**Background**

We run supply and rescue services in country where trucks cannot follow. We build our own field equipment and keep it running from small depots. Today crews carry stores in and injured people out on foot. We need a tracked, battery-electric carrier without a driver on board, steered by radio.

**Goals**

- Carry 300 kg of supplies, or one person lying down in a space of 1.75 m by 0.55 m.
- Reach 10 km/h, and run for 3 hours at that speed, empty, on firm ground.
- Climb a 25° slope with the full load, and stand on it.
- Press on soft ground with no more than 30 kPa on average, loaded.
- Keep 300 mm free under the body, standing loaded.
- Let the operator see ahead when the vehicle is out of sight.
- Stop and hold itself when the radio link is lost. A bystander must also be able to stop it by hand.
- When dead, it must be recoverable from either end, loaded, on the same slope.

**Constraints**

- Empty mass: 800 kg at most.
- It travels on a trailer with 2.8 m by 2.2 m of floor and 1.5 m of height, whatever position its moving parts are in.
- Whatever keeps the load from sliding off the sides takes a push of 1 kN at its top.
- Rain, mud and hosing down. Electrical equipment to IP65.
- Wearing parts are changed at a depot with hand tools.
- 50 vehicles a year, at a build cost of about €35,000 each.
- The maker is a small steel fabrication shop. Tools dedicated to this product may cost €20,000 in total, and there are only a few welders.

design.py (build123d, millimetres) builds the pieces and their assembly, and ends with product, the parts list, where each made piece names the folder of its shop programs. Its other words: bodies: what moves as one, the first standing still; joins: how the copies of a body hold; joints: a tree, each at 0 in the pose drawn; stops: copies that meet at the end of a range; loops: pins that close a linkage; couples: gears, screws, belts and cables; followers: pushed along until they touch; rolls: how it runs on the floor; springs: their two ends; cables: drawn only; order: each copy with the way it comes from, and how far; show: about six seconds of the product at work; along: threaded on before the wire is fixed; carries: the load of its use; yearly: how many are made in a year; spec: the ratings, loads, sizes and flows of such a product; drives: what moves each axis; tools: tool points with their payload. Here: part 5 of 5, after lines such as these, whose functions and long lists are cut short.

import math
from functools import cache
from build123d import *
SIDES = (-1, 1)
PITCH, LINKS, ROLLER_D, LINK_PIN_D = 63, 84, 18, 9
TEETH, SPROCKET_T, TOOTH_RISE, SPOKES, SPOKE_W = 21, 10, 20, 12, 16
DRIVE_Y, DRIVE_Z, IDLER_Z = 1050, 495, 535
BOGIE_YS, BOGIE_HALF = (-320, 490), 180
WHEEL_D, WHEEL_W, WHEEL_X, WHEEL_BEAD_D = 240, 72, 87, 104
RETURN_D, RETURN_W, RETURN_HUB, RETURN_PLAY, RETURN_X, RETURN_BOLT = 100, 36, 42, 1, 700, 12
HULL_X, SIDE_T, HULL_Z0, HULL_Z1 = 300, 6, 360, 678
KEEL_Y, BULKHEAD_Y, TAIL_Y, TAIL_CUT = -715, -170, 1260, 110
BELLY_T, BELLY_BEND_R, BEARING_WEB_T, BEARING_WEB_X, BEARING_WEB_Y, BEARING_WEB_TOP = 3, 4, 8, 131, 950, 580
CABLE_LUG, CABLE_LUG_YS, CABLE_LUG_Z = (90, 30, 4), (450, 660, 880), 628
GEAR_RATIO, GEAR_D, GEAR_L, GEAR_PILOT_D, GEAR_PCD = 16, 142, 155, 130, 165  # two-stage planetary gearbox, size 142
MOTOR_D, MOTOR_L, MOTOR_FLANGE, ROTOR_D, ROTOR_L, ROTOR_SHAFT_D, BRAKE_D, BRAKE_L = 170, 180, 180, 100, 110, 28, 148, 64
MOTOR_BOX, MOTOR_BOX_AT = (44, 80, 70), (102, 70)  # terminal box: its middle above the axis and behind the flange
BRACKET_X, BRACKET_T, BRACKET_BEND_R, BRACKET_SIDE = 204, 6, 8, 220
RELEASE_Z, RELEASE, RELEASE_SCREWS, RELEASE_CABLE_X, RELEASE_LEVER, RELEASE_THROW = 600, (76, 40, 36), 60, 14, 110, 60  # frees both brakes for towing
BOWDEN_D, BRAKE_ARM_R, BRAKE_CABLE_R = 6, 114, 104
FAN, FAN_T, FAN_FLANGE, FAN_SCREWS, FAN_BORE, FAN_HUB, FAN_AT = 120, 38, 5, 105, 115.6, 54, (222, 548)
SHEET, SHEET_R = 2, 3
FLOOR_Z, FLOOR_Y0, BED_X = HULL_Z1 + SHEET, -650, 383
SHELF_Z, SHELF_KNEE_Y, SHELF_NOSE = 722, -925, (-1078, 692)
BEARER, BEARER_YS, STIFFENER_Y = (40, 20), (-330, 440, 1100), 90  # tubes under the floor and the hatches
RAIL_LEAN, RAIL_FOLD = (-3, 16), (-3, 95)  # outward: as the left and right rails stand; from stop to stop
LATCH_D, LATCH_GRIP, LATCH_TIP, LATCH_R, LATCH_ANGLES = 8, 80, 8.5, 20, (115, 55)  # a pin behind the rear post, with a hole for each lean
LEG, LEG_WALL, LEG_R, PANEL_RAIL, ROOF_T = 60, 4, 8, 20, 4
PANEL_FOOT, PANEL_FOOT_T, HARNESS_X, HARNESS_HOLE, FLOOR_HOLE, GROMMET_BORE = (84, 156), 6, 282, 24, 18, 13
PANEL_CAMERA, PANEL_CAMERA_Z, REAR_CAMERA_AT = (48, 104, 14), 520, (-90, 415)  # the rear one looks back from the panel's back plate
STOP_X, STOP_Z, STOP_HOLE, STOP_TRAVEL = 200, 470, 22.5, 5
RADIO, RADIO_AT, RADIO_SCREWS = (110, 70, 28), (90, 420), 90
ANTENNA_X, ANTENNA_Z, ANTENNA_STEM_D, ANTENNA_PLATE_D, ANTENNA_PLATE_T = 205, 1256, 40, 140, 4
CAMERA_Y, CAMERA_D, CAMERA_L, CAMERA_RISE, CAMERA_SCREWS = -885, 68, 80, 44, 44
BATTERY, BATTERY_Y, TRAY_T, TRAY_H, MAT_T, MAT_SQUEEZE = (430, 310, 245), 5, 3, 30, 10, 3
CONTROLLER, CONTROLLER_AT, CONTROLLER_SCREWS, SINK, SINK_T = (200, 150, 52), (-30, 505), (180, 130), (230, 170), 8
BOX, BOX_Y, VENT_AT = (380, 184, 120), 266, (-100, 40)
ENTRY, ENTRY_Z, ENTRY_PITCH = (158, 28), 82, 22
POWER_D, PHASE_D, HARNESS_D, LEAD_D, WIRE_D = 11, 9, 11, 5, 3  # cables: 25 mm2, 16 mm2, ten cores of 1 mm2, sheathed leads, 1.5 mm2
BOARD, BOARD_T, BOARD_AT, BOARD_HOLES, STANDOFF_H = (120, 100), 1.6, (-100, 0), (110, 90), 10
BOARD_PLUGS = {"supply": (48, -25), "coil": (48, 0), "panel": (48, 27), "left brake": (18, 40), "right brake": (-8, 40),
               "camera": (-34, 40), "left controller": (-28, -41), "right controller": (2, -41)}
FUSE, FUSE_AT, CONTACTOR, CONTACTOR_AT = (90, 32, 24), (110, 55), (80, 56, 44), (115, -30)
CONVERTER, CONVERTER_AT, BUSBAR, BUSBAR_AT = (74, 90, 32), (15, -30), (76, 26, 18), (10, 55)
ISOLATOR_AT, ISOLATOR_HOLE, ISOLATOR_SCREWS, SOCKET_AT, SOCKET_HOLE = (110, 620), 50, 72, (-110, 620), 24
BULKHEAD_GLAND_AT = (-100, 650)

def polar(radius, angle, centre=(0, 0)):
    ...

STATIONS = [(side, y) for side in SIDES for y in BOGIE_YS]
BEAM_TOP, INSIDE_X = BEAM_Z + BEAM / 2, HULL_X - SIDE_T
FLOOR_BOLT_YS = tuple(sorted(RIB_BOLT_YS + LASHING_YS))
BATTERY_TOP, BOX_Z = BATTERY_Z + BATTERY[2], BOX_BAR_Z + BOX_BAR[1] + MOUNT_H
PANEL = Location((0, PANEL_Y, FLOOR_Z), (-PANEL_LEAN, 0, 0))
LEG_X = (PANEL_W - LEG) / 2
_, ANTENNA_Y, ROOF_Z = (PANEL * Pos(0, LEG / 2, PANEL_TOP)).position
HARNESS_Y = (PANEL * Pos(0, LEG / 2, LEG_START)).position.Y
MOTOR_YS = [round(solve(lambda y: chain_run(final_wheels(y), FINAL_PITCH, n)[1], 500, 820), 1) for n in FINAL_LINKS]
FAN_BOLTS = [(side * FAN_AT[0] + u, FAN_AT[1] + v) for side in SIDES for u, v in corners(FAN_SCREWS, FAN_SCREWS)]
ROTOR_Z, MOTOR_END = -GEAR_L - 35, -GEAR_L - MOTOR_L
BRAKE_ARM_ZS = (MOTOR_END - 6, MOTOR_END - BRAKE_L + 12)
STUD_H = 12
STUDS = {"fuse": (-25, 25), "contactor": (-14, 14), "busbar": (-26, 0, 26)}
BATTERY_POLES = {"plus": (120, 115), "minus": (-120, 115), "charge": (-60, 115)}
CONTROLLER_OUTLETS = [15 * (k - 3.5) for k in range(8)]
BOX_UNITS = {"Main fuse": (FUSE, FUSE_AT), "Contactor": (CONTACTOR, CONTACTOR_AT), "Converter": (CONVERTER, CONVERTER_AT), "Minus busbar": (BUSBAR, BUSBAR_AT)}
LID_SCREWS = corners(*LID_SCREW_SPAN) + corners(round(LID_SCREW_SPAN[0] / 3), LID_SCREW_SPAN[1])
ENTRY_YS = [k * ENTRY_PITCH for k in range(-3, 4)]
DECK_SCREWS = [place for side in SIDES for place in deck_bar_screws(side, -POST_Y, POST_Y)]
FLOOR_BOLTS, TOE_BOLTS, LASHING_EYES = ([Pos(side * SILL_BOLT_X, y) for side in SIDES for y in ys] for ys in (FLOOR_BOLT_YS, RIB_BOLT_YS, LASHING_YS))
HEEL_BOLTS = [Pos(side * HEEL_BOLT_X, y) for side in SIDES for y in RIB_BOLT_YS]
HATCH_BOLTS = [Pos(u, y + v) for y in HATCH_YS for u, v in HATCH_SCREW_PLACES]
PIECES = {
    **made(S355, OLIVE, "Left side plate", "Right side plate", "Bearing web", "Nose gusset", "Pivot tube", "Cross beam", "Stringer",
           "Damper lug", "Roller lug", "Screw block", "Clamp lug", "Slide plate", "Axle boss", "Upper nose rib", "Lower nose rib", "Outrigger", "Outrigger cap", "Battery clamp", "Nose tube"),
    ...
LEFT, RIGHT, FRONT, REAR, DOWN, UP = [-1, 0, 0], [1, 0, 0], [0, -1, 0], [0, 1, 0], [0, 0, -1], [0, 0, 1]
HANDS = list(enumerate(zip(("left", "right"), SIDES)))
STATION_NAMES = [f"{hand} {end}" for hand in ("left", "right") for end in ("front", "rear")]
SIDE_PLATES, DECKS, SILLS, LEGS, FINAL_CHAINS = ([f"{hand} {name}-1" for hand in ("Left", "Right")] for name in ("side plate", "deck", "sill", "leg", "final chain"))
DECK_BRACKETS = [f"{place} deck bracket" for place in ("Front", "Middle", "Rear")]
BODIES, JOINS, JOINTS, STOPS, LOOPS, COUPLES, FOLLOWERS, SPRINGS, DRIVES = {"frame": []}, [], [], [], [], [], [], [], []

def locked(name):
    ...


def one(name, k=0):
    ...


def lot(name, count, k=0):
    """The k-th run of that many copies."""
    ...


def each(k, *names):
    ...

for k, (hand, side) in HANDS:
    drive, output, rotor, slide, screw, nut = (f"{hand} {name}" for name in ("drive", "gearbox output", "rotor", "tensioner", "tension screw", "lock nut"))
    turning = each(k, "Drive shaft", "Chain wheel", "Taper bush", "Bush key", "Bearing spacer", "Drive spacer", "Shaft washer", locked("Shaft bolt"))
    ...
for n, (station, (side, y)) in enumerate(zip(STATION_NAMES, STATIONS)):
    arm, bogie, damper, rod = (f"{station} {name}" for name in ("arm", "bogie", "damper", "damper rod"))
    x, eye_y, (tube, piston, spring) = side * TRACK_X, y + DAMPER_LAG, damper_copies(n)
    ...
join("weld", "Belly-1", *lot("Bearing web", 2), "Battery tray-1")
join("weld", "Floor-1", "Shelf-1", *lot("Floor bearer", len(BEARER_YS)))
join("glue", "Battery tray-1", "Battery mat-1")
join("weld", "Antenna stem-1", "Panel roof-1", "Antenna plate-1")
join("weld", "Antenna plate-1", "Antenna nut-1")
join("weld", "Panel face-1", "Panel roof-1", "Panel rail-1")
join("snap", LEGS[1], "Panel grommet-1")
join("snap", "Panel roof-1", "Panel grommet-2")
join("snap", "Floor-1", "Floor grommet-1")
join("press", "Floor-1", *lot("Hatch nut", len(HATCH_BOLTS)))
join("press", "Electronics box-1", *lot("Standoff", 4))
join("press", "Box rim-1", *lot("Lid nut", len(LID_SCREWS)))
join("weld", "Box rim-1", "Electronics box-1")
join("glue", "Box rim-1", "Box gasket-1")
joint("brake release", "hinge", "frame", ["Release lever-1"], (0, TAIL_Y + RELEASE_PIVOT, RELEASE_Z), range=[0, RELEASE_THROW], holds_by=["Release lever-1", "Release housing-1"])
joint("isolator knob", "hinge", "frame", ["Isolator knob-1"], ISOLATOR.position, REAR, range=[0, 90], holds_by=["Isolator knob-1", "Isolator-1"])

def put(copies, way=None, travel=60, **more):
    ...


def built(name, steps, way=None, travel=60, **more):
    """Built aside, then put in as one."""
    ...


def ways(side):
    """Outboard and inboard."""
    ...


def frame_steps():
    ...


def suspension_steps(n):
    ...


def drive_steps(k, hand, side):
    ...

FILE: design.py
def electric_steps():
    lid = len(LID_SCREWS)
    box = [put("Electronics box-1"), put(lot("Standoff", 4), DOWN, 20), put("Box end-1", LEFT), put("Box end-2", RIGHT),
           *built("box rim", [put("Box rim-1"), put(lot("Lid nut", lid), DOWN, 20)], UP), put("Left cable entry-1", LEFT),
           put("Right cable entry-1", RIGHT), put("Box vent-1", FRONT), put("Box vent nut-1", REAR, 20), put(each(0, *BOX_UNITS), UP, 150),
           put(lot(locked("Unit screw"), 8), DOWN), put("Control board-1", UP, 150), put(lot(locked("Board screw"), 4), UP, 150)]
    steps = []
    for k, (_, side) in HANDS:
        steps += [put(copy, path=[[-side * 120, 0, 0], [0, 0, 280]]) for copy in (one("Heat plate", k), one("Motor controller", k), lot(locked("Controller screw"), 4, k))]
    return steps + [put(lot("Mount stud", 4) + lot("Mount rubber", 4) + lot("Mount nut", 4), UP, 220),
                    *built("electronics box", box, UP, 200), put(lot(locked("Mount screw"), 4), UP, 200),
                    put("Box gasket-1", UP), put(lot("Lid spacer", lid), UP), put("Box lid-1", UP), put(lot(locked("Lid screw"), lid), UP),
                    put(each(0, "Isolator", "Isolator knob"), FRONT), put([*lot(locked("Isolator screw"), 2), "Charging socket-1"], REAR),
                    put("Charging socket nut-1", FRONT), put("Cable gland-1", FRONT),
                    put("Cable gland nut-1", REAR), put("Battery mat-1", UP, 350), put("Battery-1", UP, 350),
                    put("Battery clamp-1", UP, 100), put(lot(locked("Clamp bolt"), 2), UP, 100),
                    put(each(0, "Release housing", "Release lever"), REAR), put(lot(locked("Release screw"), 2), FRONT)]


def fan_steps():
    """Each nut is held in an open corner of its fan."""
    steps = [put(each(k, "Fan frame", "Fan rotor"), UP, 200) for k in range(2)]
    return steps + [put(lot("Fan screw", len(FAN_BOLTS)), REAR), *(put([one("Fan nut", n) for n in range(j, len(FAN_BOLTS), 2)], path=[[0, -10, 0], [0, 0, 20 * k]])
                                                                  for j, k in enumerate(SIDES))]


def sill_nut_steps():
    """The spanner reaches the first nut from the front, and the others through the loop of the track."""
    steps = []
    for k, (_, side) in HANDS:
        first, *middle, last = lot("Sill nut", len(FLOOR_BOLT_YS), k)
        steps += [put(first, path=[[0, 0, -20], [0, -600, 0]]), put(middle, path=[[0, 0, -100], [side * 600, 0, 0]]),
                  put(last, path=[[0, 0, -60], [0, -150, 0], [side * 600, 0, 0]])]
    return steps


def body_steps():
    body = [put("Floor-1"), put(lot("Hatch nut", len(HATCH_BOLTS)) + lot("Floor bearer", len(BEARER_YS)), DOWN), put("Shelf-1", UP)]
    cradle = [put("Cradle bar-1"), put(lot("Cradle brace", 2), REAR), put(lot("Cradle tab", 4), UP),
              put(lot("Cradle post", 4), DOWN), put(lot("Cradle gusset", 4), DOWN)]
    rails = []
    for k, (hand, side) in HANDS:
        out, back = ways(side)
        plates = lot("Post plate", 4, k)
        body += [put([one("Bed wall", k)], out), put(lot("Rib foot", 3, k), UP, 250), put(lot("Wall rib", 3, k) + lot("Cradle block", 2, k), UP, 250), put(one("Tail plate", k), REAR),
                 put(each(k, *DECK_BRACKETS), out), put(DECKS[k], UP, 250), put(lot("Foot plate", 4, k), out, 100), put(lot("Foot pin", 4, k), FRONT, 100),
                 put([one("Front deck bar", k), f"{hand.capitalize()} deck bar-1"], UP)]
        for n, normal in enumerate((Plane(place).z_dir for place in DECK_SCREWS[6 * k:6 * k + 6:3]), 2 * k):
            body += [put(lot("Deck screw", 3, n), normal), put(lot("Deck nut", 3, n), -normal)]
        rail = [put(one("Rail", k)), put(plates[1], FRONT, 400), put(plates[2], REAR, 400), put(lot("Post spacer", 2, k), DOWN),
                put(plates[0], FRONT, 400), put(plates[3], REAR, 400)]
        rails += [*built(f"{hand} rail", rail, UP, 100), put(lot("Post washer", 4, k), out), put(lot("Post bolt", 2, k), FRONT, 120), put(lot("Post nut", 2, k), REAR),
                  put(each(k, "Latch pin", "Latch ring"), REAR, 100)]
    return [*built("body", body + [put(each(0, "Front camera", "Front camera window"), UP), put(lot(locked("Device screw"), 2), DOWN)], UP, 100),
            put("Floor grommet-1", UP), put(lot("Lashing eye", len(LASHING_EYES)), UP),
            put(lot("Floor screw", len(TOE_BOLTS)) + lot(locked("Heel screw"), len(HEEL_BOLTS)), UP), *sill_nut_steps(),
            put(lot("Hatch gasket", 2), UP), put(lot("Hatch spacer", len(HATCH_BOLTS)), UP),
            *(step for k in range(2) for step in built(f"hatch {k + 1}", [put(one("Hatch", k)), put(lot("Hatch stiffener", 2, k), DOWN)], UP)),
            put(lot(locked("Hatch screw"), len(HATCH_BOLTS)), UP),
            *built("cradle", cradle, UP, 250), put(lot("Cradle screw", 4), UP), put(lot("Cradle nut", 4), path=[[0, 0, -20], [0, 60, 0]]), *rails]


def panel_steps():
    rise, back = (list(way) for way in (Plane(PANEL).z_dir, Plane(PANEL).y_dir))
    front = [-v for v in back]
    door = [put("Panel back-1"), put("Radio-1", front), put(lot(locked("Device screw"), 2, 2) + lot("Emergency stop body", 2) + lot("Emergency stop head", 2), back),
            put(lot("Emergency stop nut", 2), front), put("Panel camera-2", back), put(lot(locked("Device screw"), 2, 3), front)]
    panel = [put("Panel rail-1"), put(LEGS[0], LEFT), put(LEGS[1], RIGHT), put(lot("Panel foot", 2), DOWN),
             put("Panel roof-1", rise), put("Panel face-1", front), put("Antenna stem-1", UP),
             *built("antenna plate", [put("Antenna plate-1"), put("Antenna nut-1", DOWN)], UP),
             put("Panel grommet-1", LEFT, 30), put("Panel grommet-2", [-v for v in rise], 30),
             put("Antenna-1", UP), put("Antenna cover-1", UP, 100),
             put(lot("Antenna cover screw", 3), DOWN, 15), put("Panel camera-1", front),
             put(lot(locked("Device screw"), 2, 1), back, 80), *built("panel back", door, back, 80), put(lot(locked("Back screw"), 4), back)]
    return [*built("panel", panel, UP), *(put(lot("Panel bolt", 4)[j::2], path=[[0, 0, 65], [0, 200 * way, 0]]) for j, way in enumerate(SIDES)),
            put([one("Sill nut", len(FLOOR_BOLTS) + j) for j in range(4)], DOWN, 20)]


ORDER = [*frame_steps(), *fan_steps(), *(step for n in range(len(STATIONS)) for step in suspension_steps(n)),
         *(step for k, (hand, side) in HANDS for step in drive_steps(k, hand, side)), *electric_steps(), *body_steps(), *panel_steps(),
         *(step for k in range(2) for step in (put(one("Strap webbing", k), in_place="tied"),
                                               put(each(k, "Strap ratchet", "Strap hook"), along=one("Strap webbing", k))))]


# Cables. All lie on the frame; a point is x, y, z and the way that the cable runs there
# They end in lugs or plugs and are tied to the cable lugs and cross beams, which is left out

TURN_R = 40
BOX_FLOOR, ENTRY_LEVEL, UNDER_FLOOR, OVER_BEAM = BOX_Z + SHEET, BOX_Z + ENTRY_Z, HULL_Z1 - BEARER[1] - 7, BEAM_TOP + 28
ENTRY_X, LANE_X = BOX[0] / 2 + 10, BOX[0] / 2 + 10 + TURN_R


def lead(diameter, colour, *points):
    return {"d": diameter, "finish": f"{colour} rubber", "through": [["frame", list(point[:3]), list(point[3])] for point in points]}


def backward(*points):
    return [(*point[:3], [-v for v in point[3]]) for point in points[::-1]]


def stud(unit, j, way=DOWN, lift=0):
    size, (x, y) = BOX_UNITS[unit]
    return x + STUDS[unit.split()[-1].lower()][j], BOX_Y + y, BOX_FLOOR + size[2] + STUD_H + lift, way


def plug(name):
    return BOARD_AT[0] + BOARD_PLUGS[name][0], BOX_Y + BOARD_AT[1] + BOARD_PLUGS[name][1], BOX_Z + STANDOFF_H + BOARD_T, DOWN


def entry(side, j):
    """Into the box through hole j."""
    return [(side * x, BOX_Y + ENTRY_YS[j], ENTRY_LEVEL, [-side, 0, 0]) for x in (ENTRY_X, ENTRY_X - 18)]


def from_front(side, j, lane=0, lift=0):
    return [(side * (LANE_X + lane), BOX_Y + ENTRY_YS[j] - TURN_R - lane, ENTRY_LEVEL + lift, REAR), *entry(side, j)]


def from_above(side, j, lane=0, way=FRONT):
    y = BOX_Y + ENTRY_YS[j]
    return [(side * (LANE_X + lane), y - way[1] * TURN_R, UNDER_FLOOR, way),
            (side * (LANE_X - 12 * (side < 0)), y, (UNDER_FLOOR + ENTRY_LEVEL) / 2, DOWN), *entry(side, j)]


def terminal(side, j):
    """On a controller: minus, plus, signals, three phases, Hall sensors, fan."""
    return side * (INSIDE_X - SINK_T - 30), CONTROLLER_AT[0] + CONTROLLER[0] / 2 - 22 + STUD_H, CONTROLLER_AT[1] + CONTROLLER_OUTLETS[j], REAR


def pole(name, way):
    x, y = BATTERY_POLES[name]
    return x + 13 * way[0], BATTERY_Y + y + 13 * way[1], BATTERY_TOP + STUD_H / 2 + 1, way


def on_panel(x, y, z, way):
    return *(PANEL * Pos(x, y, z)).position, Plane(PANEL * Plane((0, 0, 0), z_dir=way).location).z_dir


def drive_cables():
    cables = []
    for k, (hand, side) in HANDS:
        box_x, top = side * (BRACKET_X - GEAR_L - MOTOR_BOX_AT[1] + MOTOR_BOX[2] / 2), DRIVE_Z + MOTOR_BOX_AT[0] + 10
        for j, (diameter, colour) in enumerate([(PHASE_D, "orange")] * 3 + [(LEAD_D, "grey")]):
            x, y = side * (INSIDE_X - 8 - 11 * j), MOTOR_YS[k] + 27 - 18 * j
            cables.append(lead(diameter, colour, terminal(side, 3 + j), (x, BOX_Y - 60, OVER_BEAM, REAR), (x, y - 80, OVER_BEAM, REAR),
                               (x - side * 80, y, OVER_BEAM, ways(side)[1]), (box_x, y, top, ways(side)[1])))
        brake = (side * (BRACKET_X + MOTOR_END - 24), *polar(BRAKE_D / 2, 115, (MOTOR_YS[k], DRIVE_Z)), UP)
        cables.append(lead(LEAD_D, "black", brake, (brake[0], brake[1] - 50, UNDER_FLOOR - 10, FRONT), *from_above(-1, 5 + k, 10 * k - 22), plug(f"{hand} brake")))
        seat, level, x = side * (BRACKET_X + BRAKE_ARM_ZS[0] + 4), DRIVE_Z + BRAKE_CABLE_R, -side * RELEASE_CABLE_X
        cables.append(lead(BOWDEN_D, "black", (x, TAIL_Y, RELEASE_Z, FRONT), (x, TAIL_Y - 40, RELEASE_Z, FRONT), (seat + side * 50, MOTOR_YS[0] + 110, level, FRONT),
                           (seat + side * 50, MOTOR_YS[k] + 50, level, FRONT), (seat, MOTOR_YS[k], level, ways(side)[1])))
        cables.append(lead(2, "grey", (seat - side * 8, MOTOR_YS[k], level, ways(side)[1]), (side * (BRACKET_X + BRAKE_ARM_ZS[1] + 4), MOTOR_YS[k], level, ways(side)[1])))
        lane = side * (INSIDE_X - 13.5)
        cables.append(lead(LEAD_D, "black", terminal(side, 7), (lane, BOX_Y - 60, OVER_BEAM + 9, REAR), (lane, DRIVE_Y, OVER_BEAM + 9, REAR),
                           (side * (FAN_AT[0] + 20), TAIL_Y - 110, OVER_BEAM - 8, REAR), (side * FAN_AT[0], TAIL_Y - FAN_T / 2, FAN_AT[1] + FAN / 2, DOWN)))
    over = [(x, BOX_Y + ENTRY_YS[j], ENTRY_LEVEL + rise, RIGHT) for x, j, rise in ((85, 1, 20), (-70, 2, 4), (-45, 4, 6))]
    lane = INSIDE_X - 24.5
    return cables + [
        lead(LEAD_D, "grey", terminal(1, 7), (lane, BOX_Y - 60, OVER_BEAM + 9, REAR), (lane, CABLE_LUG_YS[-1], OVER_BEAM + 9, REAR),
             (120, DRIVE_Y, RELEASE_Z + 10, [-1, 0.6, 0]), (0, TAIL_Y - 50, RELEASE_Z, REAR), (0, TAIL_Y, RELEASE_Z, REAR)),
        lead(POWER_D, "red", terminal(-1, 1), *from_front(-1, 1, 12), over[0], stud("Contactor", 1)),
        lead(POWER_D, "red", terminal(1, 1), *from_front(1, 1, 12), stud("Contactor", 1, [-1, 0.4, -0.8], -2)),
        lead(POWER_D, "black", terminal(-1, 0), *from_front(-1, 2, 24), over[1], stud("Minus busbar", 0)),
        lead(POWER_D, "black", terminal(1, 0), *from_front(1, 2, 24), (95, BOX_Y + 5, ENTRY_LEVEL + 24, [-1, 0.8, 0]), stud("Minus busbar", 2)),
        lead(POWER_D, "black", pole("minus", LEFT), (-LANE_X, BOX_Y - 90, BATTERY_TOP + 4, REAR), *from_front(-1, 4, 3, 16), over[2], stud("Minus busbar", 1)),
        lead(LEAD_D, "grey", terminal(-1, 2), *from_front(-1, 0), plug("left controller")),
        lead(LEAD_D, "grey", terminal(1, 2), *from_front(1, 0), (-40, BOX_Y + ENTRY_YS[0], ENTRY_LEVEL, LEFT), plug("right controller"))]


def supply_cables():
    switch = [[(ISOLATOR_AT[0] + k * 18, y, ISOLATOR_AT[1], FRONT) for y in (TAIL_Y - BELLY_T - 40 - STUD_H, DRIVE_Y + 80)]
              + [(LANE_X + lane, MOTOR_YS[0], UNDER_FLOOR, FRONT)] for k, lane in ((-1, -26), (1, -13))]
    (x, y), (width, depth, height) = CONVERTER_AT, CONVERTER
    inlet = [(x + k * 12, BOX_Y + y + depth / 2 - 7, BOX_FLOOR + height, UP) for k in (0, 1)]
    coil = (CONTACTOR_AT[0] - CONTACTOR[0] / 2 + 8, BOX_Y + CONTACTOR_AT[1] + 16, BOX_FLOOR + CONTACTOR[2], UP)
    return [
        lead(POWER_D, "red", pole("plus", RIGHT), (LANE_X, BOX_Y - 90, BATTERY_TOP + 4, REAR), *from_front(1, 5), stud("Main fuse", 1)),
        lead(POWER_D, "red", *switch[1], *from_above(1, 4, -13), (125, BOX_Y + 30, ENTRY_LEVEL, [-1, 0.4, 0]), stud("Main fuse", 0)),
        lead(POWER_D, "red", *switch[0], *from_above(1, 3, -26), stud("Contactor", 0, [-1, -0.6, -0.8])),
        lead(PHASE_D, "black", pole("charge", REAR), (BATTERY_POLES["charge"][0], BOX_Y - 70, OVER_BEAM, REAR),
             (SOCKET_AT[0], DRIVE_Y, OVER_BEAM, REAR), (SOCKET_AT[0], TAIL_Y - 12, SOCKET_AT[1], REAR)),
        lead(WIRE_D, "red", inlet[1], (x + 50, BOX_Y - 10, ENTRY_LEVEL + 5, [1, -0.5, 0]), stud("Contactor", 0)),
        lead(WIRE_D, "black", inlet[0], (x, BOX_Y + 30, ENTRY_LEVEL - 22, REAR), stud("Minus busbar", 1)),
        lead(LEAD_D, "black", (x - width / 2 + 6, BOX_Y + y - 30, BOX_FLOOR + height, UP),
             (x - width / 2 - 10, BOX_Y + y - 10, ENTRY_LEVEL - 20, [-0.6, 1, 0]), plug("supply")),
        lead(WIRE_D, "black", coil, (x, BOX_Y, ENTRY_LEVEL - 5, LEFT), plug("coil"))]


def sensor_cables():
    x, z = RADIO_AT
    y, top, block = LEG - RADIO[2] / 2, z + RADIO[1] / 2, LEG + SHEET - 38
    gland = [(BULKHEAD_GLAND_AT[0], BULKHEAD_Y + k * 25, BULKHEAD_GLAND_AT[1], REAR) for k in SIDES]
    riser = [(HARNESS_X, HARNESS_Y - 44, HULL_Z1 - 34, REAR), (HARNESS_X, HARNESS_Y, HULL_Z1, Plane(PANEL).z_dir),
             on_panel(LEG_X + 14, LEG / 2, z - TURN_R, UP),
             on_panel(LEG_X - 26, LEG / 2, z, LEFT), on_panel(x + RADIO[0] / 2, y, z, LEFT)]
    return [
        lead(LEAD_D, "black", (0, CAMERA_Y, SHELF_Z, DOWN), (-10, CAMERA_Y + 70, UNDER_FLOOR, REAR), *gland,
             (-LANE_X + 12, BATTERY_Y + 60, UNDER_FLOOR, REAR), *from_above(-1, 3, -12, REAR), plug("camera")),
        lead(HARNESS_D, "black", *backward(*riser), *from_above(1, 6), (10, BOX_Y + ENTRY_YS[6], ENTRY_LEVEL + 22, LEFT), plug("panel")),
        lead(LEAD_D, "yellow", on_panel(x + 45, y, top, UP), on_panel(STOP_X - 7.5, block, STOP_Z, RIGHT)),
        lead(LEAD_D, "yellow", on_panel(STOP_X, block, STOP_Z + 7.5, UP), on_panel(0, y, STOP_Z + 85, LEFT), on_panel(-STOP_X, block, STOP_Z + 7.5, DOWN)),
        lead(LEAD_D, "yellow", on_panel(7.5 - STOP_X, block, STOP_Z, RIGHT), on_panel(x - RADIO[0] / 2, y, z, RIGHT)),
        lead(LEAD_D, "black", on_panel(x - 40, y, top, UP), on_panel(20, 30, PANEL_CAMERA_Z - 8, [-1, -0.6, 0.6]), on_panel(0, -SHEET, PANEL_CAMERA_Z, FRONT)),
        lead(LEAD_D, "black", on_panel(x - RADIO[0] / 2, y - 6, z - 22, LEFT), on_panel(REAR_CAMERA_AT[0], LEG + SHEET, REAR_CAMERA_AT[1], REAR)),
        lead(LEAD_D, "black", on_panel(x + 20, y, top, UP), (ANTENNA_X, ANTENNA_Y, ROOF_Z - 20, UP), (ANTENNA_X, ANTENNA_Y, ANTENNA_Z - 10, UP))]


def driven(left, right):
    """Sprockets, road wheels and return rollers after each track has run that far."""
    move = {}
    for k, travel in enumerate((left, right)):
        move[f"{HANDS[k][1][0]} drive"] = round(360 * travel / (TEETH * PITCH))
        for station in STATION_NAMES[2 * k:2 * k + 2]:
            move[f"{station} return roller"] = round(math.degrees(2 * travel / RETURN_D))
            move.update({f"{station} road wheel {j + 1}": round(math.degrees(2 * travel / WHEEL_D)) for j in range(4)})
    return move


def sprung(front, rear):
    """Arms that have swung up that far, while their bogies climb a bump."""
    return {f"{station} {name}": share * (front, rear)[n % 2] for n, station in enumerate(STATION_NAMES) for name, share in (("arm", 1), ("bogie", -1.5))}

SHOW = [{"move": {"roll": 900, **driven(900, 900)}, "seconds": 2},
        {"move": {"roll": 1200, **driven(1200, 1200), **sprung(10, 0)}, "seconds": 0.7},
        {"move": {"roll": 1500, **driven(1500, 1500), **sprung(0, 10)}, "seconds": 0.7},
        {"move": {**driven(2200, 800), **sprung(0, 0)}, "seconds": 1.4},
        {"move": {f"{hand} latch": LATCH_GRIP + LATCH_TIP for _, (hand, _) in HANDS}, "seconds": 0.4},
        {"move": {f"{hand} rail": RAIL_FOLD[1] - RAIL_LEAN[k] for k, (hand, _) in HANDS}, "seconds": 1.2}]

product = {
    "name": "Tracked unmanned ground vehicle for supply and evacuation",
    "yearly": 50,
    "pieces": PIECES,
    "bodies": BODIES,
    "joins": JOINS,
    "joints": JOINTS,
    "stops": STOPS,
    "loops": LOOPS,
    "couples": COUPLES,
    "followers": FOLLOWERS,
    "springs": SPRINGS,
    "rolls": {"along": FRONT, "wheels": []},  # it runs on its tracks
    "drives": DRIVES,
    "tools": [{"on": "Floor-1", "at": [0, sum(BOGIE_YS) / 2, FLOOR_Z], "payload_kg": 300}],
    "carries": [{"on": ["Floor-1"], "newtons": 3000}],
    # 72 V, 120 Ah, 84 V when full: battery with its protection board, fuse 175 A, isolator, contactor, two controllers; back through the busbar.
    #   Each controller is set to draw 70 A at most, and slows on a steep climb: 140 A in 25 mm2 each way. Neither pole touches the frame.
    #   It gives its motor 60 A lasting and 120 A at peak by three phase cables, and reads its Hall encoder and thermistor by a lead of its own.
    #   It runs one fan, 12 V 0.6 A, while the motor is warm. The right one also reads the switch of the brake release, which bars driving.
    #   The charging socket hangs on the battery's charge port, behind its 30 A fuse, and is dead until the charger closes the pilot contact.
    # 12 V, 10 A: converter, fed behind the isolator, to the control board. From there: front camera 3 W; by the panel harness, radio 8 W and two panel cameras of 2 W.
    # 12 V stop loop, 4.4 A: board, panel harness, a watchdog relay of the radio, both stop buttons, and back to the controllers' enable inputs and the board's
    #   three switches for the contactor's coil (0.35 A) and the two brakes (2 A each). A break drops them all; suppressors empty the coils in 0.06 s.
    # Second stop channel, 5 V pulses: processor, the other watchdog relay and the buttons' second contacts. When it opens, or the two channels
    #   disagree, the processor opens its three switches and stays stopped.
    # 5 V, 50 mA: made on the board for its processor. By a serial link it gives each controller a signed speed, which that holds by driving or regenerating,
    #   and reads back speed, torque and faults: the brakes lift once there is torque, and fall at standstill or on a fault.
    "cables": drive_cables() + supply_cables() + sensor_cables(),
    "order": ORDER,
    "show": SHOW,
    # 1400 W is the mean draw empty on firm ground at 10 km/h. The IP number is that of the electronics box and the bought units; the hull drains
    "spec": {"grams": 800000, "volts": 72, "watts": 1400, "run_hours": 3, "ip": 65, "use": "vehicle, outdoor",
             "loads": [{"joint": f"{hand} drive", "newton_metres": 800} for _, (hand, _) in HANDS]},
}
